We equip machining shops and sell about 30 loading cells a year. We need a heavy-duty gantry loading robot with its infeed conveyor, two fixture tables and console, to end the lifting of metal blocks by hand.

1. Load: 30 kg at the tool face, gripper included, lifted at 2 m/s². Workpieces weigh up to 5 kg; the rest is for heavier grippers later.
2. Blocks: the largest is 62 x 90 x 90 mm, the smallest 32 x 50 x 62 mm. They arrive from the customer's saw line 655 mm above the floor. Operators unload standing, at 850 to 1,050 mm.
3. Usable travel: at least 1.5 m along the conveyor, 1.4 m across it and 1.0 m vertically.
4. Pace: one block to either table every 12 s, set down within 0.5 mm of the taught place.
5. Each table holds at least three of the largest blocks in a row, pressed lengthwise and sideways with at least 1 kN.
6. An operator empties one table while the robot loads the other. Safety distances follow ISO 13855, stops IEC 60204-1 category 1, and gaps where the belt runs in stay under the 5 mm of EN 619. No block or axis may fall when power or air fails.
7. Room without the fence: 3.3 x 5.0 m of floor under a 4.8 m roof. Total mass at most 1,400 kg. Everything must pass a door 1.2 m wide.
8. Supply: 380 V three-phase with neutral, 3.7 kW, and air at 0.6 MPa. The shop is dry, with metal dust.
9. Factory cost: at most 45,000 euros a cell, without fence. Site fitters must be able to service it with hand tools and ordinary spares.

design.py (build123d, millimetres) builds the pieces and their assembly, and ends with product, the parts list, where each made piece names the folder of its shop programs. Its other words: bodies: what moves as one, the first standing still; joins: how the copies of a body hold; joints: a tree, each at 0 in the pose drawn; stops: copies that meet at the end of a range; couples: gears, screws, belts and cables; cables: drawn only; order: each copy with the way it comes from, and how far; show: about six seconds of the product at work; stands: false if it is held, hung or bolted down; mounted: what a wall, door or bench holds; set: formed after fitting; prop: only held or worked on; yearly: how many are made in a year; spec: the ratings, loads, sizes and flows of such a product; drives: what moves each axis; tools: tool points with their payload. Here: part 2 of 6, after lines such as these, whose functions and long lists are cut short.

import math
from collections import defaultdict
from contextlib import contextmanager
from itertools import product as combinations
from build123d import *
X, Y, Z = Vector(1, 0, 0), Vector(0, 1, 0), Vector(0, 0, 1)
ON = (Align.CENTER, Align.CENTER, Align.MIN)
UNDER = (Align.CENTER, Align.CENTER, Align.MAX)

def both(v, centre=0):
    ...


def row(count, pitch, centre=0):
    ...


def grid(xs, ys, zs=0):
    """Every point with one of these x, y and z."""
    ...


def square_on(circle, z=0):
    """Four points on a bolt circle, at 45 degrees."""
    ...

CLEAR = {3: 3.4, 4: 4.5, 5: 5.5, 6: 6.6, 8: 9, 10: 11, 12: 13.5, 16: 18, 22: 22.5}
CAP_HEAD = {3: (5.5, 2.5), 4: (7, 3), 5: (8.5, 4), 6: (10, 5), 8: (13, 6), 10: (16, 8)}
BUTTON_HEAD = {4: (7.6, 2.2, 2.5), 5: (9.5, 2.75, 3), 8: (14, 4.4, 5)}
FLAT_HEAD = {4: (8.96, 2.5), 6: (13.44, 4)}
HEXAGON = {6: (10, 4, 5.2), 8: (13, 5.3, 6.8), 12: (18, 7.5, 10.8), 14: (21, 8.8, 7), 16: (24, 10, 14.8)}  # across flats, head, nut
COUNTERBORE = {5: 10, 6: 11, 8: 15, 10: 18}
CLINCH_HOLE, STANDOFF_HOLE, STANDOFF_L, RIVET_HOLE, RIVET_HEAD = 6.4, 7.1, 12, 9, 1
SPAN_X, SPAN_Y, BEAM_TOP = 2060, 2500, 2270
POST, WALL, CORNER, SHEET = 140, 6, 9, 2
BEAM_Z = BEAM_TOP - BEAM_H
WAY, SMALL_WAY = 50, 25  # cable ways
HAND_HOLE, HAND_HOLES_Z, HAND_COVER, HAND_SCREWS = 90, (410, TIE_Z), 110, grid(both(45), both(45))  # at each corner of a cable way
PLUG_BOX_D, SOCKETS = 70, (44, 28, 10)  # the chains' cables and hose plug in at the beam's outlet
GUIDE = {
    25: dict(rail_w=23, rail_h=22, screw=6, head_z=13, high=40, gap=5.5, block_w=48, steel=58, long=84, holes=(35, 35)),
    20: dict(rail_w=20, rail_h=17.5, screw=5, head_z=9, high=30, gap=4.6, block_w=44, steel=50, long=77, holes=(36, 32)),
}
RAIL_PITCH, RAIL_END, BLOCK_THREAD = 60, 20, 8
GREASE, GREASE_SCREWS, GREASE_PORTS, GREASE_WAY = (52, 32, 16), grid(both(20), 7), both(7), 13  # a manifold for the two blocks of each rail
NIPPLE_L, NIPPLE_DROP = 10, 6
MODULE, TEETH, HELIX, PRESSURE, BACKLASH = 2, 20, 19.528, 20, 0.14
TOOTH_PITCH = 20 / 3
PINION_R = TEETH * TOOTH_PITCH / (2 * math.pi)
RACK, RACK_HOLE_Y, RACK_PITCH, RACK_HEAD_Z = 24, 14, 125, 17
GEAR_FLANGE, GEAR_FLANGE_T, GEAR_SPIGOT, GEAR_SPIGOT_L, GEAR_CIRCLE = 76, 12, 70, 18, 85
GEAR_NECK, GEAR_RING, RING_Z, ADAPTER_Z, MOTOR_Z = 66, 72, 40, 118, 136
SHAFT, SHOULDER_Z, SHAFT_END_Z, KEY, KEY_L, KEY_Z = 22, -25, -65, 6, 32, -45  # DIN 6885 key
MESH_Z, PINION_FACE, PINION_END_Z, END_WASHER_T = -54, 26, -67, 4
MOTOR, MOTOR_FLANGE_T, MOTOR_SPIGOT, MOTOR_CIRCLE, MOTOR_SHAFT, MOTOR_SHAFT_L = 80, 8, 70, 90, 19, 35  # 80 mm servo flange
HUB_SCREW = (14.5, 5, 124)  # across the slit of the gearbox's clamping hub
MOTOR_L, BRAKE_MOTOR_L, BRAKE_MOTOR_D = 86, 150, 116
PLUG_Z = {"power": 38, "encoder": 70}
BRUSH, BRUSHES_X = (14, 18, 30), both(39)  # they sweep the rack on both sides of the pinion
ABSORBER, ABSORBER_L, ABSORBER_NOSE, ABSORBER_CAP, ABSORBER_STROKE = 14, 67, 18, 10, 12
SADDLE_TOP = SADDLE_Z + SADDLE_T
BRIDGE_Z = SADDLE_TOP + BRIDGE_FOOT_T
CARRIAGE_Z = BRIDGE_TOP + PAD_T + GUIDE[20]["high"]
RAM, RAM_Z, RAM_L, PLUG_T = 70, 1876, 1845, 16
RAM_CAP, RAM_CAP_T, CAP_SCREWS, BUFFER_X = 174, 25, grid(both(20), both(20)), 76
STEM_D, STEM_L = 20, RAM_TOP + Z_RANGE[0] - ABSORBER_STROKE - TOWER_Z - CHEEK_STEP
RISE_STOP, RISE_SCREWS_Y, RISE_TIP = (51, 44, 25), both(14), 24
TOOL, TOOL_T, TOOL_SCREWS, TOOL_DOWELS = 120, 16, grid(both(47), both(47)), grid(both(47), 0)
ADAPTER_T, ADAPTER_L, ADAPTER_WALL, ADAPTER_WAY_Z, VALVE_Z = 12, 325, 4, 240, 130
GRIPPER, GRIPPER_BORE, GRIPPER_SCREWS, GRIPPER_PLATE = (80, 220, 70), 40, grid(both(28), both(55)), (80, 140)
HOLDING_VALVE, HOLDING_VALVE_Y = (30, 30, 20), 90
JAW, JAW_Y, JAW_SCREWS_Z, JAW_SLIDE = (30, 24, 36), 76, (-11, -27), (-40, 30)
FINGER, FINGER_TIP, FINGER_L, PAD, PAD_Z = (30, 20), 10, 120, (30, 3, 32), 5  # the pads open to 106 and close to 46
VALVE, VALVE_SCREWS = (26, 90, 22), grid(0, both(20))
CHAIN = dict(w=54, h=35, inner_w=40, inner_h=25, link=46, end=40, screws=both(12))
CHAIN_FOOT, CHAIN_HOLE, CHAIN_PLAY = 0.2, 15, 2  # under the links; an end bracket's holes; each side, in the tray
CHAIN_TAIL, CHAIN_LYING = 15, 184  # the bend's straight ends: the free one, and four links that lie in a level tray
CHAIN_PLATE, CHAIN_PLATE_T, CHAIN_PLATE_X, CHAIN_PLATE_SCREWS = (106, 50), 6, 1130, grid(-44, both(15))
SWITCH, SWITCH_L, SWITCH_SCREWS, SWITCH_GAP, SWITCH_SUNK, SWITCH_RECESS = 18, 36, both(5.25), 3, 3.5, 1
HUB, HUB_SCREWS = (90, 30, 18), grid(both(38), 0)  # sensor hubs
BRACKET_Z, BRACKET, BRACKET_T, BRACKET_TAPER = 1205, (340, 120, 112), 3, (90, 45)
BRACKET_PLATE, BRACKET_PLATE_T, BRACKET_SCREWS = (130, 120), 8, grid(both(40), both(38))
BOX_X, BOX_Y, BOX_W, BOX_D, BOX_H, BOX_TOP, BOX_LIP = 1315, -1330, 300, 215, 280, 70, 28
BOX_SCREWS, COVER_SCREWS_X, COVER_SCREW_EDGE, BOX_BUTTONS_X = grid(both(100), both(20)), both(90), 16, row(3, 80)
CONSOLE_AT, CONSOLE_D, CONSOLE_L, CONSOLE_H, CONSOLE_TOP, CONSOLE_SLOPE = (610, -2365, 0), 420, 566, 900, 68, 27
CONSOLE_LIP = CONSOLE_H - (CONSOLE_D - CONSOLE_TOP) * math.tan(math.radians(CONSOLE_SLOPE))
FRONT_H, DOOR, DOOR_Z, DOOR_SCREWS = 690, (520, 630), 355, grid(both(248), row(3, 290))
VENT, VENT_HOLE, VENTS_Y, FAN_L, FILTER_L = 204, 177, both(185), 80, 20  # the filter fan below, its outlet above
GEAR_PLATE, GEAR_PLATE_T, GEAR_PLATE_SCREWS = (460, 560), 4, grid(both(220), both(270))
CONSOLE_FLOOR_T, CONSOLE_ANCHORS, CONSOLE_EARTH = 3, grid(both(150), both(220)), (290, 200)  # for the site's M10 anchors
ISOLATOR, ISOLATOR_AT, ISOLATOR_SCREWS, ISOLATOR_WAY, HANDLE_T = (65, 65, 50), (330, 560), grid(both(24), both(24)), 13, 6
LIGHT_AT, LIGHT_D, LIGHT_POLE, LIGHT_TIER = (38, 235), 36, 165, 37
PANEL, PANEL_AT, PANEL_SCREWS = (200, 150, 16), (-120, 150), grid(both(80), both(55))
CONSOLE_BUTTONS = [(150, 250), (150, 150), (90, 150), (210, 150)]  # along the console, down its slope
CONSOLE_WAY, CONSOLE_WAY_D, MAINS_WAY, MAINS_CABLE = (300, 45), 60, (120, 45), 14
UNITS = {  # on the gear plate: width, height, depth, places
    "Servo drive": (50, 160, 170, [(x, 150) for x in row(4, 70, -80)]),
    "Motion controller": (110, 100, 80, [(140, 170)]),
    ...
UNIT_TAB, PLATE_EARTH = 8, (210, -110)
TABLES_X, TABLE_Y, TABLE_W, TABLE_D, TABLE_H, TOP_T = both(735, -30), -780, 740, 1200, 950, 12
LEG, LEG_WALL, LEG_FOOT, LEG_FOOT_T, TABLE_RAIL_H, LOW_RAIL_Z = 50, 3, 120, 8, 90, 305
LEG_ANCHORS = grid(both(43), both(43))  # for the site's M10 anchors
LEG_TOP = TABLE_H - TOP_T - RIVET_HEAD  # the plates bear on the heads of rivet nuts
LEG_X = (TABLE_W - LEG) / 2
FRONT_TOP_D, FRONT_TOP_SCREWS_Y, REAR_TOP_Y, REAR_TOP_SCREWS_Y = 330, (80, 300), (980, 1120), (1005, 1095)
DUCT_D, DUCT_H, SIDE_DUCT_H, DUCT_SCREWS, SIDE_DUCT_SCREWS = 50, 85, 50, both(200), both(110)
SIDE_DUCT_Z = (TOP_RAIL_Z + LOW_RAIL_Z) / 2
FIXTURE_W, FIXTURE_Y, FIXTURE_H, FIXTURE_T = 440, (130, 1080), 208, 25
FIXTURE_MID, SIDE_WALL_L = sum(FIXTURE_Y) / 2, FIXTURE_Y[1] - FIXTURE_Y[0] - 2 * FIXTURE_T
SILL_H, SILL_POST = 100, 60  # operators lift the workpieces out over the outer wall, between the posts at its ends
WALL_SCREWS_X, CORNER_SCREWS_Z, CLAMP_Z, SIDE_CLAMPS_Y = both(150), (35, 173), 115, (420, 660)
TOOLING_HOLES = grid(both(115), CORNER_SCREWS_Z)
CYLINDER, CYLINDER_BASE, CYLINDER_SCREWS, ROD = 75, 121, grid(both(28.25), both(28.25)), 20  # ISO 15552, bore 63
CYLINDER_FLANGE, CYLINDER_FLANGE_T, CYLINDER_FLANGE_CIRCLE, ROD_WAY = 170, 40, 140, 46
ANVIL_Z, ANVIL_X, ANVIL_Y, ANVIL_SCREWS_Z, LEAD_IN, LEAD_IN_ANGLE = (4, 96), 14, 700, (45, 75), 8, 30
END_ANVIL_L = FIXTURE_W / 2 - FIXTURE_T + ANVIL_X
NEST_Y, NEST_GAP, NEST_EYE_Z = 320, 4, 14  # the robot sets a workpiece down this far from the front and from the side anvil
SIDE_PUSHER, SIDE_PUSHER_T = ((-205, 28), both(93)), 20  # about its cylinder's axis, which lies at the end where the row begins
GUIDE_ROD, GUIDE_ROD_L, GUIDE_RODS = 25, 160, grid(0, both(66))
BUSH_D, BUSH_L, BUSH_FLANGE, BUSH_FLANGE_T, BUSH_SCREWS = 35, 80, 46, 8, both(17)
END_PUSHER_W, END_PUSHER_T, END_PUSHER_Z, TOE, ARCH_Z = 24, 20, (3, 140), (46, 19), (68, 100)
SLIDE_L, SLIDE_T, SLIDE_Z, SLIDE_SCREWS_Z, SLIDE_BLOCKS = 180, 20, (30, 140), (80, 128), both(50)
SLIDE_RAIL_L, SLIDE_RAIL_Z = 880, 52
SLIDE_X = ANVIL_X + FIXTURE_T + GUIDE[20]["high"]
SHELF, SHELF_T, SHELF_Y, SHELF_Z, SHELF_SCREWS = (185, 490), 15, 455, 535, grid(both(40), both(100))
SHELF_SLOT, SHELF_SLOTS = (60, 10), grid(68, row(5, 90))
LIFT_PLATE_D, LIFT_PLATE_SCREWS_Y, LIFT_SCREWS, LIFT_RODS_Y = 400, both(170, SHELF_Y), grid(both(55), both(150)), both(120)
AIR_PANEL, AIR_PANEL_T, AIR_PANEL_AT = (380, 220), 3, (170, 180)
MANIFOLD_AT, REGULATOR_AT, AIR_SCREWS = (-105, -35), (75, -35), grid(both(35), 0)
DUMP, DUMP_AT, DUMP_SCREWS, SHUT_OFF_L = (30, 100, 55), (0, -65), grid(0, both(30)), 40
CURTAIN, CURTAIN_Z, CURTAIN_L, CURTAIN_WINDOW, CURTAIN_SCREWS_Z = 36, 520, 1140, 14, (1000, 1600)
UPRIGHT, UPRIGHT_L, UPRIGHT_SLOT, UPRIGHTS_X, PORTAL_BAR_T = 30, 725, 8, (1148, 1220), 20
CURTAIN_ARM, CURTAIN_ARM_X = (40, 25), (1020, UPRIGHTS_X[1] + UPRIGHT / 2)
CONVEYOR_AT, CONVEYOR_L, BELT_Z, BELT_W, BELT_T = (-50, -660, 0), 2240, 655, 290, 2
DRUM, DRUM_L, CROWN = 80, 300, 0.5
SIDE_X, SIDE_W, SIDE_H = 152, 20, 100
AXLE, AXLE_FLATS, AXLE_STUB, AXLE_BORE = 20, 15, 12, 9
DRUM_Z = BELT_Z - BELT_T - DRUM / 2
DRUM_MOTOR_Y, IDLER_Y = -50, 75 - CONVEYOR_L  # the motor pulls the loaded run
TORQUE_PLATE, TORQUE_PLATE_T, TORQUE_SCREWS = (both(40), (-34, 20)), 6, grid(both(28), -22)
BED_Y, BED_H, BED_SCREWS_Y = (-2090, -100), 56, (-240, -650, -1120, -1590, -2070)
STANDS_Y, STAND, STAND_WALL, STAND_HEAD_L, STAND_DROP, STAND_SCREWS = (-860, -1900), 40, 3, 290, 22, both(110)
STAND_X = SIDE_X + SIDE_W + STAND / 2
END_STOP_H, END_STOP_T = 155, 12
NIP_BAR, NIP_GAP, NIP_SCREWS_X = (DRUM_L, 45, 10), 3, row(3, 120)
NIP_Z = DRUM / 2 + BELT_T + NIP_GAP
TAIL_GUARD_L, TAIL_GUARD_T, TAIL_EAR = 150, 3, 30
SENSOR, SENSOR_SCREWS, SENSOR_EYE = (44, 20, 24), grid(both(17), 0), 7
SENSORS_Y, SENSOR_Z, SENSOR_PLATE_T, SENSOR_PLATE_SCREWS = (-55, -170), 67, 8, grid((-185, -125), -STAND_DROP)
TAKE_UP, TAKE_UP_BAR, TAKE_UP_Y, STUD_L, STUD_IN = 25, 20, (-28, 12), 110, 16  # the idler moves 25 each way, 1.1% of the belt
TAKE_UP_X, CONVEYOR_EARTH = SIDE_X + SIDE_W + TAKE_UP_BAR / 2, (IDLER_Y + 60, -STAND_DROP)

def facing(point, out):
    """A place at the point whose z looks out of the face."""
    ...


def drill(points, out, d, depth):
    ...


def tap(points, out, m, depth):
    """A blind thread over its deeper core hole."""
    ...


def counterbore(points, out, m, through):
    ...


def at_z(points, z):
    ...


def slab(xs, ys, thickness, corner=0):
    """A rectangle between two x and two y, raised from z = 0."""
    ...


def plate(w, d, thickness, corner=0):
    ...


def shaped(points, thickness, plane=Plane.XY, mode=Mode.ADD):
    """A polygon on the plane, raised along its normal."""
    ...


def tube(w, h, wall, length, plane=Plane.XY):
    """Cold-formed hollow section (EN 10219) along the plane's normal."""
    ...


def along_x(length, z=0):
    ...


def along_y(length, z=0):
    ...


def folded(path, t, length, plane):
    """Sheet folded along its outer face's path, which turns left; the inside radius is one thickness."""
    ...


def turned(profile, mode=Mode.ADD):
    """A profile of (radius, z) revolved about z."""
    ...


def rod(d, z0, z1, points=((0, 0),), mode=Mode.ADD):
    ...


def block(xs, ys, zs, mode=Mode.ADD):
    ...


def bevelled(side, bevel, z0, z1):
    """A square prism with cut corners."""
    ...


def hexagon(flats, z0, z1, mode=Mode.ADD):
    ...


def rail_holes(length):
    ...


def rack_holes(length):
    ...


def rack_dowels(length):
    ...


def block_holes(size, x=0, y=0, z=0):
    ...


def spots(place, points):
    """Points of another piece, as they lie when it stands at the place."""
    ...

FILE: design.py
def make_ram_cap():
    with BuildPart() as p:
        plate(RAM_CAP, RAM, RAM_CAP_T, 3)
        counterbore(at_z(CAP_SCREWS, RAM_CAP_T), Z, 8, RAM_CAP_T)
        drill(grid(both(BUFFER_X), 0, RAM_CAP_T), Z, ABSORBER, RAM_CAP_T)
    return p.part


def make_drop_stem():
    """Locks a shock absorber in the cap, and lands on the cheek at the end of its stroke."""
    r, bore = STEM_D / 2, ABSORBER / 2
    with BuildPart() as p:
        turned([(bore, 0), (r - 0.5, 0), (r, 0.5), (r, STEM_L - 0.5), (r - 0.5, STEM_L), (bore, STEM_L)])
    return p.part


def make_rise_stop():
    """x = 0 lies on the ram's side."""
    length, width, high = RISE_STOP
    with BuildPart() as p:
        slab((0, length), both(width / 2), high, 2)
        counterbore(grid(length, RISE_SCREWS_Y, high / 2), X, 6, length)
        drill([(BUFFER_X - RAM / 2, 0, high)], Z, ABSORBER, high)
    return p.part


def tool_flange(thickness, hole):
    """The tool face: four M8 on 94 square and two dowels 6 H7."""
    with BuildPart() as p:
        plate(TOOL, TOOL, thickness, 8)
        drill(at_z(TOOL_SCREWS, thickness), Z, hole, thickness)
        drill(at_z(TOOL_DOWELS, thickness), Z, 6, thickness)
        drill([(0, 0, thickness)], Z, 40, thickness)
    return p.part


def make_tool_plate():
    return tool_flange(TOOL_T, 8)


def make_adapter_flange():
    return tool_flange(ADAPTER_T, CLEAR[8])


VALVE_AT = Plane((0, RAM / 2, VALVE_Z), x_dir=-X, z_dir=Y).location


def make_adapter_tube():
    with BuildPart() as p:
        tube(RAM, RAM, ADAPTER_WALL, ADAPTER_L)
        drill([(0, RAM / 2, ADAPTER_WAY_Z)], Y, SMALL_WAY, ADAPTER_WALL)
        drill(spots(VALVE_AT, VALVE_SCREWS), Y, 4, ADAPTER_WALL)
    return p.part


def make_gripper_plate():
    with BuildPart() as p:
        plate(*GRIPPER_PLATE, ADAPTER_T, 6)
        drill(at_z(GRIPPER_SCREWS, ADAPTER_T), Z, CLEAR[8], ADAPTER_T)
    return p.part


def make_finger():
    """Hangs from z = 0; y = 0 lies on the jaw, -y grips."""
    width, thickness = FINGER
    with BuildPart() as p:
        shaped([(0, -3), (-thickness, -3), (-thickness, 3 - FINGER_L), (3 - thickness, -FINGER_L), (FINGER_TIP - thickness, -FINGER_L), (0, -JAW[2])],
               width, along_x(width))
        drill(grid(0, -thickness, JAW_SCREWS_Z), -Y, 8, thickness)
    return p.part


# ======== Operator boxes and console ========

BOX_SLOPE = [(BOX_D, BOX_LIP + 2), (BOX_TOP, BOX_H)]
BOX_INSIDE = BOX_W - 2 * SHEET
BOX_OVER_BRACKET = (BOX_X - SPAN_X / 2 - POST / 2 - BRACKET_PLATE_T, -SPAN_Y / 2 - BOX_Y)


def box_slope():
    """The middle of the box's sloping face, looking outward."""
    (y0, z0), (y1, z1) = BOX_SLOPE
    return Plane((0, (y0 + y1) / 2, (z0 + z1) / 2), x_dir=-X, z_dir=(0, z1 - z0, y0 - y1)).location


def make_bracket_plate():
    with BuildPart() as p:
        plate(*BRACKET_PLATE, BRACKET_PLATE_T, 3)
        drill(at_z(BRACKET_SCREWS, BRACKET_PLATE_T), Z, CLEAR[6], BRACKET_PLATE_T)
        drill([(0, 0, BRACKET_PLATE_T)], Z, SMALL_WAY, BRACKET_PLATE_T)
    return p.part


def make_box_bracket():
    (length, width, high), (straight, tip) = BRACKET, BRACKET_TAPER
    with BuildPart() as p:
        folded([(width / 2, -high), (width / 2, 0), (-width / 2, 0), (-width / 2, -high)], BRACKET_T, length, Plane.YZ)
        shaped([(straight, -high), (length, -high), (length, -tip)], width, along_y(width), Mode.SUBTRACT)
        drill(spots(Pos(BOX_OVER_BRACKET[0], 0), BOX_SCREWS), Z, CLEAR[6], BRACKET_T)
        drill([(BOX_OVER_BRACKET[0], 0, 0)], Z, SMALL_WAY, BRACKET_T)
    return p.part


def make_box_floor():
    with BuildPart() as p:
        folded([(0, BOX_LIP), (0, 0), (BOX_D, 0), (BOX_D, BOX_LIP)], SHEET, BOX_INSIDE, along_x(BOX_INSIDE))
        drill(spots(Pos(0, BOX_OVER_BRACKET[1], SHEET), BOX_SCREWS), Z, CLEAR[6], SHEET)
        drill([(0, BOX_OVER_BRACKET[1], SHEET)], Z, SMALL_WAY, SHEET)
        drill(grid(COVER_SCREWS_X, 0, COVER_SCREW_EDGE), -Y, CLINCH_HOLE, SHEET)
    return p.part


def make_box_hood():
    with BuildPart() as p:
        folded([*BOX_SLOPE, (0, BOX_H), (0, BOX_H - BOX_LIP)], SHEET, BOX_INSIDE, along_x(BOX_INSIDE))
        drill(spots(box_slope(), grid(BOX_BUTTONS_X, 0)), Plane(box_slope()).z_dir, CLEAR[22], SHEET)
        drill(grid(COVER_SCREWS_X, 0, BOX_H - COVER_SCREW_EDGE), -Y, CLINCH_HOLE, SHEET)
    return p.part


def make_box_side():
    with BuildPart() as p:
        shaped([(0, 0), (BOX_D, 0), *BOX_SLOPE, (0, BOX_H)], SHEET)
    return p.part


COVER_SCREWS = grid(COVER_SCREWS_X, both(BOX_H / 2 - COVER_SCREW_EDGE), SHEET)


def make_box_cover():
    with BuildPart() as p:
        plate(BOX_W, BOX_H, SHEET, 3)
        drill(COVER_SCREWS, Z, CLEAR[5], SHEET)
    return p.part


CONSOLE_OUTLINE = [(CONSOLE_D, CONSOLE_LIP), (CONSOLE_TOP, CONSOLE_H), (0, CONSOLE_H), (0, 0)]
DESK = Pos(CONSOLE_TOP, 0, CONSOLE_H) * Rot(0, CONSOLE_SLOPE, 0) * Rot(0, 0, -90)  # x along the console, y down the slope
GEAR_WALL = Plane((SHEET, 0, DOOR_Z), x_dir=Y, z_dir=X).location


def on_desk(along, down):
    return DESK * Pos(-along, down)


def make_console_shell():
    up = Plane(DESK).z_dir
    with BuildPart() as p:
        folded([(CONSOLE_D, FRONT_H), *CONSOLE_OUTLINE], SHEET, CONSOLE_L, along_y(CONSOLE_L))
        drill([on_desk(*b).position for b in CONSOLE_BUTTONS], up, CLEAR[22], SHEET)
        drill(spots(on_desk(*PANEL_AT), PANEL_SCREWS), up, CLEAR[4], SHEET)
        drill([on_desk(*PANEL_AT).position], up, WAY, SHEET)
        drill([(*LIGHT_AT, CONSOLE_H)], Z, CLEAR[22], SHEET)
        drill(spots(GEAR_WALL, GEAR_PLATE_SCREWS), X, STANDOFF_HOLE, SHEET)
    return p.part


def console_side(holes):
    with BuildPart() as p:
        shaped([(CONSOLE_D, 0), *CONSOLE_OUTLINE], SHEET)
        for point, d in holes:
            drill([(*point, SHEET)], Z, d, SHEET)
    return p.part


def make_console_near_side():
    return console_side([])


def make_console_far_side():
    isolator = [(h[:2], CLEAR[4]) for h in spots(Pos(*ISOLATOR_AT), ISOLATOR_SCREWS)] + [(ISOLATOR_AT, ISOLATOR_WAY)]
    return console_side([(CONSOLE_WAY, CONSOLE_WAY_D), (MAINS_WAY, SMALL_WAY + 0.5), (CONSOLE_EARTH, CLEAR[6]), *isolator])


def make_console_floor():
    with BuildPart() as p:
        plate(CONSOLE_D - 2 * SHEET, CONSOLE_L, CONSOLE_FLOOR_T)
        drill(at_z(CONSOLE_ANCHORS, CONSOLE_FLOOR_T), Z, CLEAR[10], CONSOLE_FLOOR_T)
    return p.part


def make_console_front():
    with BuildPart() as p:
        slab(both(CONSOLE_L / 2), (-DOOR_Z, FRONT_H - DOOR_Z), SHEET)
        with BuildSketch():
            RectangleRounded(DOOR[0] - 48, DOOR[1] - 48, 5)
        extrude(amount=SHEET, mode=Mode.SUBTRACT)
        drill(at_z(DOOR_SCREWS, SHEET), Z, CLINCH_HOLE, SHEET)
    return p.part


def make_console_door():
    with BuildPart() as p:
        plate(*DOOR, SHEET, 6)
        drill(at_z(DOOR_SCREWS, SHEET), Z, CLEAR[5], SHEET)
        with BuildSketch():
            with Locations(*grid(0, VENTS_Y)):
                Rectangle(VENT_HOLE, VENT_HOLE)
        extrude(amount=SHEET, mode=Mode.SUBTRACT)
    return p.part


def unit_screws(name, x=0, y=0):
    return grid(x, both(UNITS[name][1] / 2 + UNIT_TAB, y))


def make_gear_plate():
    with BuildPart() as p:
        plate(*GEAR_PLATE, GEAR_PLATE_T, 5)
        drill(at_z(GEAR_PLATE_SCREWS, GEAR_PLATE_T), Z, CLEAR[5], GEAR_PLATE_T)
        drill([(*PLATE_EARTH, GEAR_PLATE_T)], Z, CLEAR[6], GEAR_PLATE_T)
        drill(at_z([h for name, unit in UNITS.items() for xy in unit[3] for h in unit_screws(name, *xy)], GEAR_PLATE_T), Z, 4, GEAR_PLATE_T)
    return p.part


# ======== Tables and fixtures ========

def make_leg_foot():
    with BuildPart() as p:
        plate(LEG_FOOT, LEG_FOOT, LEG_FOOT_T, 8)
        drill(at_z([*LEG_ANCHORS, (0, 0)], LEG_FOOT_T), Z, CLEAR[10], LEG_FOOT_T)  # the middle one vents the leg
    return p.part


def make_table_leg():
    with BuildPart() as p:
        tube(LEG, LEG, LEG_WALL, LEG_TOP - LEG_FOOT_T)
        drill(grid(LEG / 2, 0, [SIDE_DUCT_Z - LEG_FOOT_T + z for z in SIDE_DUCT_SCREWS]), X, 4, LEG_WALL)
    return p.part


def make_cross_rail():
    length = TABLE_W - 2 * LEG
    with BuildPart() as p:
        tube(LEG, TABLE_RAIL_H, LEG_WALL, length, along_x(length))
        drill(grid(DUCT_SCREWS, 0, TABLE_RAIL_H / 2), Z, 4, LEG_WALL)
    return p.part


def long_rail(screws):
    length = TABLE_D - 2 * LEG
    with BuildPart() as p:
        tube(LEG, TABLE_RAIL_H, LEG_WALL, length, along_y(length))
        drill(grid(0, [y - TABLE_D / 2 for y in screws], TABLE_RAIL_H / 2), Z, RIVET_HOLE, LEG_WALL)
    return p.part


def make_top_rail():
    return long_rail(FRONT_TOP_SCREWS_Y + REAR_TOP_SCREWS_Y)


def make_low_rail():
    return long_rail(LIFT_PLATE_SCREWS_Y)


WALL_LINES = (FIXTURE_Y[0] + FIXTURE_T / 2, FIXTURE_Y[1] - FIXTURE_T / 2)


def make_front_top():
    with BuildPart() as p:
        slab(both(TABLE_W / 2), (0, FRONT_TOP_D), TOP_T)
        block(both(SHELF[0] / 2 + 8), (SHELF_Y - SHELF[1] / 2 - 8, FRONT_TOP_D), (0, TOP_T), Mode.SUBTRACT)  # the shelf rises here
        drill(grid(both(LEG_X), FRONT_TOP_SCREWS_Y, TOP_T), Z, CLEAR[6], TOP_T)
        drill(grid(WALL_SCREWS_X, WALL_LINES[0], TOP_T), Z, CLEAR[8], TOP_T)
    return p.part


def make_rear_top():
    with BuildPart() as p:
        slab(both(TABLE_W / 2), [y - WALL_LINES[1] for y in REAR_TOP_Y], TOP_T)
        drill(grid(both(LEG_X), [y - WALL_LINES[1] for y in REAR_TOP_SCREWS_Y], TOP_T), Z, CLEAR[6], TOP_T)
        drill(grid(WALL_SCREWS_X, 0, TOP_T), Z, CLEAR[8], TOP_T)
    return p.part


CORNER_SCREWS = grid(both((FIXTURE_W - FIXTURE_T) / 2), CORNER_SCREWS_Z, FIXTURE_T)
ANVIL_SCREWS = grid(both(ANVIL_X + FIXTURE_T / 2), ANVIL_SCREWS_Z, FIXTURE_T)  # a pair for each table
END_ANVIL_AT, NEST_AT = ANVIL_Y + FIXTURE_T / 2 - FIXTURE_MID, NEST_Y - FIXTURE_MID
BUSH_HOLES = [h for rod_at in GUIDE_RODS for h in spots(Pos(*rod_at), grid(BUSH_SCREWS, BUSH_SCREWS))]


def end_wall(cylinder):
    """y is its height, z = FIXTURE_T its outer face."""
    with BuildPart() as p:
        slab(both(FIXTURE_W / 2), (0, FIXTURE_H), FIXTURE_T)
        counterbore(CORNER_SCREWS, Z, 8, FIXTURE_T)
        tap(grid(WALL_SCREWS_X, 0, FIXTURE_T / 2), -Y, 8, 20)
        counterbore(ANVIL_SCREWS, Z, 8, FIXTURE_T)
        if cylinder:
            drill(at_z(TOOLING_HOLES, FIXTURE_T), Z, 10, FIXTURE_T)
            drill([(0, CLAMP_Z, FIXTURE_T)], Z, ROD_WAY, FIXTURE_T)
            drill(spots(Pos(0, CLAMP_Z, FIXTURE_T), square_on(CYLINDER_FLANGE_CIRCLE)), Z, 8, FIXTURE_T)
    return p.part


def make_front_wall():
    return end_wall(True)


def make_rear_wall():
    return end_wall(False)


def side_wall(clamps):
    """x along the table, y its height."""
    with BuildPart() as p:
        slab(both(SIDE_WALL_L / 2), (0, FIXTURE_H), FIXTURE_T)
        for end in both(1):
            tap(grid(end * SIDE_WALL_L / 2, CORNER_SCREWS_Z, FIXTURE_T / 2), end * X, 8, 20)
        if clamps:
            drill(grid(END_ANVIL_AT, ANVIL_SCREWS_Z, FIXTURE_T), Z, CLEAR[8], FIXTURE_T)
        else:
            block(both(SIDE_WALL_L / 2 - SILL_POST), (SILL_H, FIXTURE_H), (0, FIXTURE_T), Mode.SUBTRACT)
            fillet([e for e in p.edges().filter_by(Axis.Z) if abs(e.center().Y - SILL_H) < 0.1], 12)
        for y in clamps:
            axis = Pos(y - FIXTURE_MID, CLAMP_Z, FIXTURE_T)
            drill([axis.position], Z, ROD_WAY, FIXTURE_T)
            drill(spots(axis, CYLINDER_SCREWS), Z, CLEAR[8], FIXTURE_T)
            drill(spots(axis, GUIDE_RODS), Z, BUSH_D + 0.5, FIXTURE_T)  # each bush finds its rod before it is screwed tight
            drill(spots(axis, BUSH_HOLES), Z, 5, FIXTURE_T)
    return p.part


def make_inner_wall():
    return side_wall(SIDE_CLAMPS_Y)


def make_outer_wall():
    return side_wall([])


def anvil(length):
    """y is its height; z = 0 meets the workpieces."""
    slab(both(length / 2), ANVIL_Z, FIXTURE_T)
    for end in both(1):
        tap(grid(end * length / 2, ANVIL_SCREWS_Z, FIXTURE_T / 2), end * X, 8, 20)


def make_side_anvil():
    """Its back carries the end pusher's rail and the nest's sensor. It is turned end for end on the other table."""
    top, drop = ANVIL_Z[1], LEAD_IN / math.tan(math.radians(LEAD_IN_ANGLE))
    with BuildPart() as p:
        anvil(SIDE_WALL_L)
        shaped([(top, 0), (top, LEAD_IN), (top - drop, 0)], SIDE_WALL_L, along_x(SIDE_WALL_L), Mode.SUBTRACT)
        counterbore(grid(both(END_ANVIL_AT), ANVIL_SCREWS_Z, FIXTURE_T), Z, 8, FIXTURE_T)
        tap(grid(rail_holes(SLIDE_RAIL_L), SLIDE_RAIL_Z, FIXTURE_T), Z, 5, 13)
        for eye in grid(both(NEST_AT), NEST_EYE_Z, FIXTURE_T):
            drill([eye], Z, SENSOR_EYE, FIXTURE_T)
            tap(spots(Pos(*eye), SENSOR_SCREWS), Z, 3, 8)
    return p.part


def make_end_anvil():
    with BuildPart() as p:
        anvil(END_ANVIL_L)
    return p.part


def make_cylinder_flange():
    r, t = CYLINDER_FLANGE / 2, CYLINDER_FLANGE_T
    with BuildPart() as p:
        turned([(ROD_WAY / 2, 0), (r, 0), (r, t / 2 - 1), (r - 1, t / 2), (56, t / 2), (56, t - 1), (55, t), (ROD_WAY / 2, t)])
        drill(square_on(CYLINDER_FLANGE_CIRCLE, t / 2), Z, CLEAR[8], t / 2)
        counterbore(CYLINDER_SCREWS, -Z, 8, t)
    return p.part


def make_end_pusher():
    """x looks toward the conveyor. It arches over the side anvil to its slide; its toe reaches past the middle of the widest
    workpiece, and passes under the side pushers."""
    half, (low, top), (toe, toe_top), (foot, arch) = END_PUSHER_W / 2, END_PUSHER_Z, TOE, ARCH_Z
    back = -SLIDE_X - SLIDE_T
    with BuildPart() as p:
        shaped([(-half, low), (toe, low), (toe, toe_top), (half, toe_top), (half, top), (back, top), (back, foot), (-SLIDE_X, foot), (-SLIDE_X, arch), (-half, arch)], END_PUSHER_T)
        fillet(p.edges().filter_by(Axis.Z), 4)
        drill([(0, CLAMP_Z, END_PUSHER_T)], Z, CLEAR[10], END_PUSHER_T)
        drill(grid(back + SLIDE_T / 2, SLIDE_SCREWS_Z, END_PUSHER_T), Z, CLEAR[8], END_PUSHER_T)
    return p.part


SLIDE_BLOCK_SCREWS = [h for x in SLIDE_BLOCKS for h in block_holes(20, x, SLIDE_RAIL_Z, SLIDE_T)]


def make_pusher_slide():
    """y is its height; z = 0 lies on its two guide blocks. Either end takes the end pusher."""
    with BuildPart() as p:
        slab(both(SLIDE_L / 2), SLIDE_Z, SLIDE_T)
        counterbore(SLIDE_BLOCK_SCREWS, Z, 5, SLIDE_T)
        for end in both(1):
            tap(grid(end * SLIDE_L / 2, SLIDE_SCREWS_Z, SLIDE_T / 2), end * X, 8, 18)
    return p.part


PUSHER_SCREWS = [(0, 0, 0), *GUIDE_RODS]


def make_side_pusher():
    """One for each side cylinder; z = 0 pushes."""
    with BuildPart() as p:
        slab(*SIDE_PUSHER, SIDE_PUSHER_T, 4)
        counterbore(PUSHER_SCREWS, -Z, 10, SIDE_PUSHER_T)
    return p.part


def make_lift_plate():
    with BuildPart() as p:
        plate(TABLE_W, LIFT_PLATE_D, TOP_T, 5)
        drill(grid(both(LEG_X), [y - SHELF_Y for y in LIFT_PLATE_SCREWS_Y], TOP_T), Z, CLEAR[6], TOP_T)
        drill(at_z(LIFT_SCREWS, TOP_T), Z, 8, TOP_T)
        with BuildSketch():
            RectangleRounded(CYLINDER + 6, 290, 6)
        extrude(amount=TOP_T, mode=Mode.SUBTRACT)
    return p.part


def make_shelf():
    with BuildPart() as p:
        plate(*SHELF, SHELF_T, 4)
        counterbore(at_z(SHELF_SCREWS, SHELF_T), Z, 6, SHELF_T)
        with BuildSketch():
            with Locations(*SHELF_SLOTS):
                SlotOverall(*SHELF_SLOT, rotation=90)
        extrude(amount=SHELF_T, mode=Mode.SUBTRACT)
    return p.part


AIR_PANEL_SCREWS = spots(Pos(*MANIFOLD_AT), AIR_SCREWS) + spots(Pos(*REGULATOR_AT), AIR_SCREWS) + spots(Pos(*DUMP_AT), DUMP_SCREWS)


def make_air_panel():
    with BuildPart() as p:
        plate(*AIR_PANEL, AIR_PANEL_T, 5)
        drill(at_z(AIR_PANEL_SCREWS, AIR_PANEL_T), Z, CLEAR[5], AIR_PANEL_T)
    return p.part


def make_curtain_arm():
    """x = 0 lies under the middle of the portal."""
    width, thickness = CURTAIN_ARM
    with BuildPart() as p:
        slab([x - sum(UPRIGHTS_X) / 2 for x in CURTAIN_ARM_X], both(width / 2), thickness)
        drill(at_z(PORTAL_SCREWS, thickness), Z, CLEAR[8], thickness)
    return p.part


PORTAL_SCREWS = grid(both((UPRIGHTS_X[1] - UPRIGHTS_X[0]) / 2), 0)


def make_curtain_upright():
    """An extrusion with a slot in each face."""
    with BuildPart() as p:
        with BuildSketch():
            Rectangle(UPRIGHT, UPRIGHT)
            with PolarLocations(UPRIGHT / 2 - UPRIGHT_SLOT / 2, 4):
                Rectangle(UPRIGHT_SLOT, UPRIGHT_SLOT, mode=Mode.SUBTRACT)
        extrude(amount=UPRIGHT_L)
        tap([(0, 0, 0)], -Z, 8, 22)
        tap([(0, 0, UPRIGHT_L)], Z, 8, 22)
        core = UPRIGHT - 2 * UPRIGHT_SLOT
        drill(grid(core / 2, 0, [z - LEG_TOP for z in CURTAIN_SCREWS_Z]), X, 5, core)
    return p.part


def make_portal_bar():
    with BuildPart() as p:
        plate(UPRIGHTS_X[1] - UPRIGHTS_X[0] + UPRIGHT, UPRIGHT, PORTAL_BAR_T)
        drill(at_z(PORTAL_SCREWS, PORTAL_BAR_T), Z, CLEAR[8], PORTAL_BAR_T)
    return p.part


# ======== Conveyor ========

def make_conveyor_side():
    """An extrusion with two slots on each face; z = 0 is the drums' height, y = 0 the far end."""
    w, h = SIDE_W / 2, SIDE_H / 2
    with BuildPart() as p:
        with BuildSketch(along_y(0)):
            Rectangle(SIDE_W, SIDE_H)
            with Locations(*grid(both(w - 1), (40, -40))):
                Rectangle(2, 6, mode=Mode.SUBTRACT)
            with Locations(*grid(both(w - 4.5), (40, -40))):
                Rectangle(5, 11, mode=Mode.SUBTRACT)
            with Locations((0, 21)):
                Rectangle(SIDE_W - 6, h - 31, mode=Mode.SUBTRACT)
        extrude(amount=CONVEYOR_L)
        with BuildSketch(along_x(SIDE_W)):
            with Locations((IDLER_Y, 0)):
                SlotCenterToCenter(2 * TAKE_UP, CLEAR[10])
        extrude(amount=SIDE_W, mode=Mode.SUBTRACT)
        drill(grid(w, DRUM_MOTOR_Y), X, AXLE + 0.5, SIDE_W)
        drill([(w, DRUM_MOTOR_Y + y, z) for y, z, _ in TORQUE_SCREWS], X, 8, SIDE_W)
        drill([(w, *CONVEYOR_EARTH), *((w, y, z) for y, z, _ in SENSOR_PLATE_SCREWS)], X, 6, SIDE_W)
        drill(grid(w, BED_SCREWS_Y), X, CLEAR[5], SIDE_W)
        drill(grid(w, [y + v for y in STANDS_Y for v in STAND_SCREWS], -STAND_DROP), X, 8, SIDE_W)
        tap([(0, 0, 0)], Y, 8, 20)
        tap([(0, -CONVEYOR_L, 0)], -Y, 8, 20)
    return p.part


def make_belt_bed():
    top, length = DRUM / 2, BED_Y[1] - BED_Y[0]
    with BuildPart() as p:
        folded([(SIDE_X, top - BED_H), (SIDE_X, top), (-SIDE_X, top), (-SIDE_X, top - BED_H)], SHEET, length, along_y(length))
        for side in both(1):
            drill(grid(side * SIDE_X, [y - sum(BED_Y) / 2 for y in BED_SCREWS_Y]), side * X, CLINCH_HOLE, SHEET)
    return p.part


SIDE_END_SCREWS, NIP_SCREWS = grid(both(SIDE_X + SIDE_W / 2), 0), grid(NIP_SCREWS_X, NIP_Z + NIP_BAR[2] / 2, END_STOP_T)


def make_belt_stop():
    """Closes the far end; y is its height."""
    with BuildPart() as p:
        slab(both(SIDE_X + SIDE_W), (-SIDE_H / 2, END_STOP_H - SIDE_H / 2), END_STOP_T, 3)
        drill(at_z(SIDE_END_SCREWS, END_STOP_T), Z, CLEAR[8], END_STOP_T)
        drill(NIP_SCREWS, Z, CLEAR[5], END_STOP_T)
    return p.part

def make_nip_bar():
    """y = 0 lies on the belt stop."""
    length, width, thickness = NIP_BAR
    with BuildPart() as p:
        slab(both(length / 2), (-width, 0), thickness)
        tap(grid(NIP_SCREWS_X, 0, thickness / 2), Y, 5, 15)
    return p.part


def make_tail_guard():
    """Closes the near end and lies under the idler; y = 0 meets the sides. Its ears take the belt's tension studs."""
    width, low, t = DRUM_L, -NIP_Z - TAIL_GUARD_T, TAIL_GUARD_T
    with BuildPart() as p:
        folded([(-t, SIDE_H / 2), (-t, low), (TAIL_GUARD_L, low)], t, width, along_x(width))
        block(both(TAKE_UP_X + 14), (-t, 0), both(TAIL_EAR))
        drill(SIDE_END_SCREWS + grid(both(TAKE_UP_X), 0), Y, CLEAR[8], t)
    return p.part


def make_torque_plate():
    """Holds the drum motor's axle by its flats."""
    with BuildPart() as p:
        slab(*TORQUE_PLATE, TORQUE_PLATE_T, 5)
        with BuildSketch():
            Circle(AXLE / 2 + 0.15)
            Rectangle(2 * AXLE, AXLE_FLATS + 0.2, mode=Mode.INTERSECT)
        extrude(amount=TORQUE_PLATE_T, mode=Mode.SUBTRACT)
        drill(at_z(TORQUE_SCREWS, TORQUE_PLATE_T), Z, CLEAR[8], TORQUE_PLATE_T)
    return p.part


def make_sensor_plate():
    """Along x, which is the conveyor's y; z = 0 carries the sensors."""
    near, far, neck, low, (under, top) = SENSORS_Y[1] - 30, SENSORS_Y[0] + 27, -110, -34, both(13, SENSOR_Z)
    with BuildPart() as p:
        shaped([(near, low), (neck, low), (neck, under), (far, under), (far, top), (near, top)], SENSOR_PLATE_T)
        fillet(p.edges().filter_by(Axis.Z), 3)
        drill(at_z(SENSOR_PLATE_SCREWS, SENSOR_PLATE_T), Z, CLEAR[6], SENSOR_PLATE_T)
        for eye in grid(SENSORS_Y, SENSOR_Z, SENSOR_PLATE_T):
            drill([eye], Z, SENSOR_EYE, SENSOR_PLATE_T)
            drill(spots(Pos(*eye), SENSOR_SCREWS), Z, 3, SENSOR_PLATE_T)
    return p.part


def make_take_up_block():
    """Along x, which is the conveyor's y; the idler's screw passes through it."""
    with BuildPart() as p:
        slab(TAKE_UP_Y, both(TAKE_UP_BAR / 2), TAKE_UP_BAR)
        drill([(0, 0, TAKE_UP_BAR)], Z, CLEAR[10], TAKE_UP_BAR)
        tap([(TAKE_UP_Y[0], 0, TAKE_UP_BAR / 2)], -X, 8, STUD_IN + 1)
    return p.part


STAND_LEG_L = DRUM_Z - STAND_DROP - STAND / 2 - LEG_FOOT_T


def make_stand_leg():
    with BuildPart() as p:
        tube(STAND, STAND, STAND_WALL, STAND_LEG_L)
    return p.part


def make_stand_head():
    with BuildPart() as p:
        tube(STAND, STAND, STAND_WALL, STAND_HEAD_L, along_y(STAND_HEAD_L))
        drill(grid(-STAND / 2, STAND_SCREWS), -X, CLEAR[8], STAND_WALL)
        drill(grid(STAND / 2, STAND_SCREWS), X, COUNTERBORE[8], STAND_WALL)  # the screws' heads pass the outer wall
    return p.part


def make_stand_brace():
    length = 2 * STAND_X - STAND
    with BuildPart() as p:
        tube(STAND, STAND, STAND_WALL, length, along_x(length))
    return p.part


# ======== Bought parts ========

def shank(d, length):
    tip = min(0.6, 0.12 * d)
    return [(0, -length), (d / 2 - tip, -length), (d / 2, tip - length), (d / 2, 0)]


def make_cap_screw(d, length):
    head, key = CAP_HEAD[d]
    with BuildPart() as p:
        turned(shank(d, length) + [(head / 2, 0), (head / 2, 0.9 * d), (head / 2 - 0.1 * d, d), (0, d)])
        hexagon(key, 0.45 * d, d, Mode.SUBTRACT)
    return p.part


def make_button_screw(d, length):
    head, high, key = BUTTON_HEAD[d]
    with BuildPart() as p:
        turned(shank(d, length) + [(head / 2, 0), (head / 2, 0.15 * high), (0.45 * head, 0.4 * high), (0.27 * head, high), (0, high)])
        hexagon(key, 0.4 * high, high, Mode.SUBTRACT)
    return p.part


def make_flat_screw(d, length):
    head, key = FLAT_HEAD[d]
    with BuildPart() as p:
        turned(shank(d, length)[:-1] + [(d / 2, (d - head) / 2), (head / 2, 0), (0, 0)])
        hexagon(key, -0.4 * d, 0, Mode.SUBTRACT)
    return p.part


def make_bolt(d, length):
    with BuildPart() as p:
        turned(shank(d, length) + [(0, 0)])
        hexagon(HEXAGON[d][0], 0, HEXAGON[d][1])
    return p.part


def make_stud(d, length):
    with BuildPart() as p:
        turned(shank(d, length) + [(0, 0)])
    return p.part


def make_nut(d):
    with BuildPart() as p:
        hexagon(HEXAGON[d][0], 0, HEXAGON[d][2])
        rod(d, 0, HEXAGON[d][2], mode=Mode.SUBTRACT)
    return p.part


def make_ring(bore, outside, length):
    with BuildPart() as p:
        rod(outside, 0, length)
        rod(bore, 0, length, mode=Mode.SUBTRACT)
    return p.part


def make_dowel(d, length):
    with BuildPart() as p:
        rod(d, 0, length)
        chamfer(p.edges().filter_by(GeomType.CIRCLE), 0.1 * d)
    return p.part


def make_clinch_nut():
    with BuildPart() as p:
        turned([(2.5, -0.9), (CLINCH_HOLE / 2, -0.9), (CLINCH_HOLE / 2, 0), (4.35, 0), (4.35, 2), (2.5, 2)])
    return p.part


def make_rivet_nut():
    """As set: its head lies on z = 0, and its shank is upset behind the wall."""
    r, back = RIVET_HOLE / 2, -LEG_WALL
    with BuildPart() as p:
        turned([(3, -15), (r, -15), (r, back - 2), (r + 1, back - 1.5), (r + 1, back), (r, back), (r, 0), (6, 0), (6, RIVET_HEAD), (3.3, RIVET_HEAD), (3.3, -6), (3, -6)])
    return p.part


def make_grommet(hole, wall):
    """Snaps into a cable way; its flange lies on z = 0 and its lip catches behind the wall."""
    r = hole / 2
    neck, lip, bore = r - 0.25, r + 0.5, r - 1.1
    with BuildPart() as p:
        turned([(bore, -wall - 3), (neck - 0.4, -wall - 3), (lip, -wall - 0.6), (lip, -wall - 0.1), (neck, -wall - 0.1), (neck, 0), (r + 3, 0), (r + 2, 2), (r, 2), (bore, 1)])
    return p.part


def make_gland():
    with BuildPart() as p:
        turned([(0, -10), (SMALL_WAY / 2, -10), (SMALL_WAY / 2, 0), (14, 0), (14, 22), (10, 28), (0, 28)])
        hexagon(30, 0, 6)
        hexagon(30, 9, 20)
        rod(MAINS_CABLE, -10, 28, mode=Mode.SUBTRACT)
    return p.part


def make_lug():
    """Its barrel looks toward +x."""
    with BuildPart() as p:
        rod(12, 0, 1.2)
        block((0, 10), both(3), (0, 1.2))
        block((10, 22), both(3), (0, 6))
        rod(6.4, 0, 1.2, mode=Mode.SUBTRACT)
    return p.part


def make_buffer(d, length, m, stud):
    with BuildPart() as p:
        turned(shank(m, stud) + [(d / 2, 0), (d / 2, length - 3), (d / 2 - 2, length), (0, length)])
    return p.part


def make_absorber():
    """z = 0 is the front of its threaded body."""
    cap = ABSORBER_NOSE - 5
    with BuildPart() as p:
        turned(shank(ABSORBER, ABSORBER_L) + [(2.5, 0), (2.5, cap), (ABSORBER_CAP / 2, cap), (ABSORBER_CAP / 2, ABSORBER_NOSE), (0, ABSORBER_NOSE)])
        hexagon(6, -ABSORBER_L, 5 - ABSORBER_L, Mode.SUBTRACT)
    return p.part


def make_plug_box():
    """It covers the beam's outlet; its sockets look toward +x."""
    width, high, out = SOCKETS
    with BuildPart() as p:
        plate(HAND_COVER, HAND_COVER, SHEET, 6)
        bevelled(HAND_COVER, 30, SHEET, PLUG_BOX_D)
        block((0, HAND_COVER / 2 + out), both(high / 2), (PLUG_BOX_D - width, PLUG_BOX_D))
        drill(at_z(HAND_SCREWS, SHEET), Z, CLEAR[5], SHEET)
    return p.part


def make_grease_manifold():
    """Two nipples, each with its own line."""
    with BuildPart() as p:
        plate(*GREASE, 2)
        rod(6.5, GREASE[2], GREASE[2] + NIPPLE_L, grid(both(10), -7))
        drill(at_z(GREASE_SCREWS, GREASE[2]), Z, CLEAR[4], GREASE[2])
    return p.part


def rail_section(size, play=0.0):
    w, h = GUIDE[size]["rail_w"] / 2 + play, GUIDE[size]["rail_h"]
    half = [(w, 0), (w, 0.3 * h + play), (w - 3, 0.45 * h + play), (w - 3, 0.6 * h - play), (w, 0.75 * h - play), (w, h - 2 + play), (w - 2, h + play)]
    return half + [(-y, z) for y, z in reversed(half)]


def make_rail(size, length):
    g = GUIDE[size]
    holes = grid(rail_holes(length), 0, g["rail_h"])
    with BuildPart() as p:
        shaped(rail_section(size), length, along_x(length))
        drill(holes, Z, g["screw"] + 1, g["rail_h"])
        drill(holes, Z, CAP_HEAD[g["screw"]][0] + 1, g["rail_h"] - g["head_z"])
    return p.part


def make_guide_block(size):
    """z = 0 is the rail's underside; its grease fitting looks toward +x."""
    g = GUIDE[size]
    with BuildPart() as p:
        block(both(g["steel"] / 2), both(g["block_w"] / 2), (g["gap"], g["high"]))
        block(both(g["long"] / 2), both(g["block_w"] / 2 - 0.5), (g["gap"], g["high"] - 1))  # end caps and wipers
        with Locations(facing((g["long"] / 2, 0, g["high"] - NIPPLE_DROP), X)):
            Cylinder(3.5, NIPPLE_L, align=ON)
        shaped(rail_section(size, 0.04), g["long"], along_x(g["long"]), Mode.SUBTRACT)
        drill(block_holes(size, z=g["high"]), Z, g["screw"], BLOCK_THREAD)
    return p.part


def make_rack(length):
    """Along x with its teeth toward -y; y = 0 is the pitch line, and a gap lies on x = 0 at half height."""
    lean, flank = math.tan(math.radians(HELIX)), math.tan(math.radians(PRESSURE)) / math.cos(math.radians(HELIX))
    gap, root, count = TOOTH_PITCH / 4 + BACKLASH / 4, 1.25 * MODULE, round(length / TOOTH_PITCH / 2) + 1
    teeth = [(k * TOOTH_PITCH + RACK / 2 * lean + way * (gap - y * flank), y)
             for k in range(-count, count + 1) for way, y in ((-1, -root), (-1, root), (1, root), (1, -root))]
    with BuildPart() as p:
        slab(both(length / 2), (-MODULE, RACK - MODULE), RACK)
        drill(grid(rack_holes(length), RACK_HOLE_Y, RACK), Z, 7, RACK)
        drill(grid(rack_holes(length), RACK_HOLE_Y, RACK), Z, COUNTERBORE[6], RACK - RACK_HEAD_Z)
        drill(grid(rack_dowels(length), RACK_HOLE_Y, RACK), Z, 6, RACK)
        gaps = Face(Wire.make_polygon([*teeth, (teeth[-1][0], -2 * MODULE), (teeth[0][0], -2 * MODULE)]))
        extrude(gaps, RACK * math.hypot(1, lean), dir=(-lean, 0, 1), clean=False, mode=Mode.SUBTRACT)
    return p.part


def make_pinion():
    """Right-handed; a tooth looks toward +y at the height of the mesh."""
    angle = math.atan(math.tan(math.radians(PRESSURE)) / math.cos(math.radians(HELIX)))
    base, tip, root = PINION_R * math.cos(angle), PINION_R + MODULE, PINION_R - 1.25 * MODULE
    twist = math.degrees(PINION_FACE * math.tan(math.radians(HELIX)) / PINION_R)

    def flank(r, k, way):
        roll = math.acos(min(base / r, 1))
        half = (TOOTH_PITCH / 4 - BACKLASH / 4) / PINION_R + math.tan(angle) - angle - math.tan(roll) + roll
        turn = math.radians(90 - twist / 2 + k * 360 / TEETH) + way * half
        return (r * math.cos(turn), r * math.sin(turn))

    with BuildPart() as p:
        with BuildSketch(Plane.XY.offset(PINION_END_Z), mode=Mode.PRIVATE) as section:
            with BuildLine():
                for k in range(TEETH):
                    for way in both(1):
                        Line(flank(root, k, way), flank(base, k, way))
                        ThreePointArc(flank(base, k, way), flank(PINION_R + 0.3, k, way), flank(tip, k, way))
                    Line(flank(tip, k, -1), flank(tip, k, 1))
                    Line(flank(root, k, 1), flank(root, k + 1, -1))
            make_face()
        add(Solid.extrude_linear_with_rotation(section.sketch.face(), (0, 0, PINION_END_Z), (0, 0, PINION_FACE), twist))
        rod(36, PINION_END_Z + PINION_FACE, SHOULDER_Z)
        rod(SHAFT, PINION_END_Z, SHOULDER_Z, mode=Mode.SUBTRACT)
        block(both(KEY / 2), (0, SHAFT / 2 + 2.8), (PINION_END_Z, SHOULDER_Z), Mode.SUBTRACT)
    return p.part


KEY_PLANE = Plane((0, SHAFT / 2 - 3.5, KEY_Z), x_dir=Z, z_dir=Y)


def make_key():
    with BuildPart() as p:
        with BuildSketch(KEY_PLANE):
            SlotOverall(KEY_L, KEY)
        extrude(amount=KEY)
    return p.part


def make_rack_brush():
    """It hangs from z = 0; its bristles look toward +y, and are drawn only as far as the rack's tips."""
    width, depth, high = BRUSH
    with BuildPart() as p:
        block(both(width / 2), both(depth / 2), (-high, 0))
        block(both(width / 2 - 2), (depth / 2, PINION_R - MODULE - 0.2), (-high, -3))
        drill([(0, 0, 0)], Z, 5, 13)
    return p.part


def make_gearbox_flange():
    """The output housing, with the seats of the carrier's bearings and the lip seal."""
    with BuildPart() as p:
        bevelled(GEAR_FLANGE, 3, 0, GEAR_FLANGE_T)
        rod(GEAR_SPIGOT - 0.03, -GEAR_SPIGOT_L, 0)
        rod(GEAR_NECK, GEAR_FLANGE_T, RING_Z)
        rod(55, -10, RING_Z, mode=Mode.SUBTRACT)
        rod(30.1, -GEAR_SPIGOT_L, -10, mode=Mode.SUBTRACT)
        drill(square_on(GEAR_CIRCLE), -Z, 6, GEAR_FLANGE_T)
    return p.part


def make_gearbox_ring():
    with BuildPart() as p:
        turned([(28.5, RING_Z), (GEAR_RING / 2, RING_Z), (GEAR_RING / 2, ADAPTER_Z), (22, ADAPTER_Z), (22, 86), (28.5, 86)])
    return p.part


def make_gearbox_adapter():
    with BuildPart() as p:
        bevelled(MOTOR, 3, ADAPTER_Z, MOTOR_Z)
        rod(44, ADAPTER_Z, MOTOR_Z, mode=Mode.SUBTRACT)
        rod(MOTOR_SPIGOT, MOTOR_Z - 4, MOTOR_Z, mode=Mode.SUBTRACT)
        drill(square_on(MOTOR_CIRCLE, MOTOR_Z), Z, 6, 14)
        drill([(HUB_SCREW[0], MOTOR / 2, HUB_SCREW[2])], Y, 8, MOTOR / 2)
    return p.part


def make_gearbox_carrier():
    """Output shaft, bearing journals and planet carrier."""
    with BuildPart() as p:
        turned([(0, SHAFT_END_Z), (SHAFT / 2 - 0.6, SHAFT_END_Z), (SHAFT / 2 - 0.01, SHAFT_END_Z + 0.6), (SHAFT / 2 - 0.01, SHOULDER_Z), (15, SHOULDER_Z),
                (15, -9.95), (27.45, -9.95), (27.45, 3), (17, 3), (17, 26), (27.45, 26), (27.45, 39), (17, 39), (17, 46), (26, 46), (26, 58), (0, 58)])
        with Locations((0, 0, 58)), PolarLocations(15.85, 3):
            Cylinder(12.6, 27.95, align=ON)
        drill([(0, 0, SHAFT_END_Z)], -Z, 8, 19)
        with BuildSketch(KEY_PLANE):
            SlotOverall(KEY_L, KEY)
        extrude(amount=KEY, mode=Mode.SUBTRACT)
    return p.part


def make_gearbox_sun():
    """The sun on its clamping hub."""
    with BuildPart() as p:
        turned([(0, 58.1), (3.15, 58.1), (3.15, 88), (21.95, 88), (21.95, MOTOR_Z - 6), (MOTOR_SHAFT / 2, MOTOR_Z - 6),
                (MOTOR_SHAFT / 2, MOTOR_Z - MOTOR_SHAFT_L), (0, MOTOR_Z - MOTOR_SHAFT_L)])
        x, y, z = HUB_SCREW
        block((0, 22), both(0.75), (MOTOR_Z - MOTOR_SHAFT_L, MOTOR_Z), Mode.SUBTRACT)
        drill([(x, 22, z)], Y, 7.5, 22 - y)
        drill([HUB_SCREW], Y, CLEAR[4], y)
        drill([(x, 0, z)], Y, 4, 12)
    return p.part


def motor_plug(name, half):
    """Where a motor's cable plugs in, on its +x side."""
    return (half + 16, 0, PLUG_Z[name])


def motor_inside():
    rod(MOTOR_SHAFT + 0.1, -3, 14, mode=Mode.SUBTRACT)
    rod(40.1, 14, 62, mode=Mode.SUBTRACT)
    rod(15.1, 62, 76, mode=Mode.SUBTRACT)
    drill(square_on(MOTOR_CIRCLE, MOTOR_FLANGE_T), Z, CLEAR[6], MOTOR_FLANGE_T)


def make_servo_motor():
    with BuildPart() as p:
        bevelled(MOTOR, 3, 0, MOTOR_FLANGE_T)
        rod(MOTOR_SPIGOT - 0.03, -3, 0)
        bevelled(MOTOR, 26, MOTOR_FLANGE_T, MOTOR_L - 22)
        bevelled(MOTOR - 4, 24, MOTOR_L - 22, MOTOR_L)  # encoder cap
        for name in PLUG_Z:
            block((30, motor_plug(name, MOTOR / 2)[0]), both(11), both(8, PLUG_Z[name]))
        motor_inside()
    return p.part


def make_brake_motor():
    r = BRAKE_MOTOR_D / 2
    with BuildPart() as p:
        turned([(0, MOTOR_FLANGE_T), (37, MOTOR_FLANGE_T), (37, 18), (r - 6, 26), (r - 6, 95), (r, 95), (r, BRAKE_MOTOR_L - 12), (r - 4, BRAKE_MOTOR_L - 4),
                (r - 14, BRAKE_MOTOR_L), (0, BRAKE_MOTOR_L)])
        with Locations((0, 0, MOTOR_FLANGE_T)), PolarLocations(MOTOR_CIRCLE / 2 + 5, 4, 45):
            Box(24, 13, BRAKE_MOTOR_L, align=ON, mode=Mode.SUBTRACT)  # flutes for the screws
        bevelled(MOTOR, 3, 0, MOTOR_FLANGE_T)
        rod(MOTOR_SPIGOT - 0.03, -3, 0)
        for name in PLUG_Z:
            block((30, motor_plug(name, r - 6)[0]), both(11), both(8, PLUG_Z[name]))
        motor_inside()
    return p.part


def make_rotor():
    with BuildPart() as p:
        turned([(0, -MOTOR_SHAFT_L), (MOTOR_SHAFT / 2, -MOTOR_SHAFT_L), (MOTOR_SHAFT / 2, 14.05), (20, 14.05), (20, 61.95), (7.5, 61.95), (7.5, 75), (0, 75)])
    return p.part


def chain_floor(c):
    return (c["h"] - c["inner_h"]) / 2 + CHAIN_FOOT


def make_chain_end(c, m):
    """The bracket and last link: it stands on z = 0 and ends at x = 0, and the chain leaves toward -x."""
    with BuildPart() as p:
        block((-c["end"], 0), both(c["w"] / 2 - 2), (0, chain_floor(c)))
        block((-c["end"], 0), both(c["w"] / 2), (2, c["h"]))
        block((-c["end"], 0), both(c["inner_w"] / 2), (chain_floor(c), c["h"]), Mode.SUBTRACT)
        drill(grid(-CHAIN_HOLE, c["screws"]), -Z, CLEAR[m], chain_floor(c))
        r = FLAT_HEAD[m][0] / 2
        with Locations(*grid(-CHAIN_HOLE, c["screws"], chain_floor(c))):
            Cone(m / 2, r, r - m / 2, align=UNDER, mode=Mode.SUBTRACT)
    return p.part


def make_chain_bend(c, radius, lying):
    """The links that are in the bend, about the y axis toward -x; they roll along the tray at half the axis's speed."""
    high, room, count = c["h"] / 2, c["inner_h"] / 2, round(math.pi * radius / c["link"])

    def pin(k):
        return Rot(0, 180 * k / count, 0) * Pos(0, 0, -radius)

    def band(width, height, mode):
        with BuildSketch(along_y(width)) as side_view:
            with BuildLine():
                Line((lying, -radius), (0, -radius))
                ThreePointArc((0, -radius), (-radius, 0), (0, radius))
                Line((0, radius), (CHAIN_TAIL, radius))
            trace(line_width=height)
        extrude(side_view.sketch, width, mode=mode)

    with BuildPart() as p:
        band(c["w"], c["h"], Mode.ADD)
        chamfer(p.faces().filter_by(Axis.Y).edges(), 2.2)
        band(c["inner_w"], c["inner_h"], Mode.SUBTRACT)
        with Locations(*[pin(k + 0.5) for k in range(count)]):
            Box(c["link"] / 2, c["inner_w"], 3 * high, mode=Mode.SUBTRACT)  # between the cross bars
        for side in both(1):
            drill([(pin(k) * Pos(0, side * c["w"] / 2, 0)).position for k in range(count + 1)], side * Y, room, 1)  # the pivots
    return p.part


X_CHAIN_R = (SADDLE_TOP + CHAIN_PLATE_T - BEAM_Z - SHEET) / 2
Y_CHAIN_R = (CARRIAGE_Z - BRIDGE_Z - SHEET - CHAIN["h"]) / 2 - CHAIN_FOOT


def make_switch():
    """Inductive, 18 x 18 x 36; it senses toward +z over its head at +y."""
    with BuildPart() as p:
        slab(both(SWITCH / 2), (-8, SWITCH_L - 8), SWITCH, 1)
        drill(grid(SWITCH_SCREWS, 0, SWITCH), Z, CLEAR[3], SWITCH)
        drill(grid(SWITCH_SCREWS, 0, SWITCH), Z, 6, SWITCH_SUNK)
        drill(grid(SWITCH_SCREWS, 0), -Z, 6, SWITCH_RECESS)
        drill([(0, SWITCH_L - 17, SWITCH)], Z, 12, 0.4)
    return p.part


def make_part_sensor():
    """It looks toward -z."""
    with BuildPart() as p:
        plate(*SENSOR, 2)
        drill(at_z(SENSOR_SCREWS, SENSOR[2]), Z, CLEAR[3], SENSOR[2])
    return p.part


def make_hub():
    with BuildPart() as p:
        plate(*HUB, 5)
        rod(10, HUB[2], HUB[2] + 6, grid(row(4, 16), 0))
        drill(at_z(HUB_SCREWS, HUB[2]), Z, CLEAR[4], HUB[2])
    return p.part


def make_valve():
    with BuildPart() as p:
        plate(*VALVE, 2)
        drill(at_z(VALVE_SCREWS, VALVE[2]), Z, CLEAR[4], VALVE[2])
    return p.part


def jaw_slide(play):
    half = [(10 + play, 0), (10 + play, 8 - play), (22 + play, 8 - play), (22 + play, 24 + play)]
    return half + [(-x, z) for x, z in reversed(half)]


def make_gripper():
    w, length, high = GRIPPER
    with BuildPart() as p:
        plate(w, length, high, 4)
        shaped(jaw_slide(0.04), length, along_y(length), Mode.SUBTRACT)
        with Locations((0, HOLDING_VALVE_Y, high)):
            Box(*HOLDING_VALVE, align=ON)
        drill(at_z(GRIPPER_SCREWS, high), Z, 8, 16)
    return p.part


def make_jaw():
    """y = 0 is the face for the finger."""
    (w, length, high), (inner, outer) = JAW, JAW_SLIDE
    with BuildPart() as p:
        shaped(jaw_slide(0), outer - inner, along_y(2 * outer))
        block(both(w / 2), (0, length), (-high, -0.1))
        block(both(10), (0, length), (-0.1, 0))
        block((0.5, 8), (-JAW_Y - 8, inner), (12, 20))  # its rack, which the pinion ties to the other jaw's
        block((-8.5, 0), (inner, 0), (11.5, 20.5), Mode.SUBTRACT)  # the other rack runs in here
        drill(grid(0, 0, JAW_SCREWS_Z), -Y, CLEAR[8], length)
    return p.part


def make_finger_pad():
    with BuildPart() as p:
        block(both(PAD[0] / 2), (-PAD[1], 0), (0, PAD[2]))
    return p.part


def cylinder_ports(stroke):
    return (17, CYLINDER_BASE + stroke - 17)
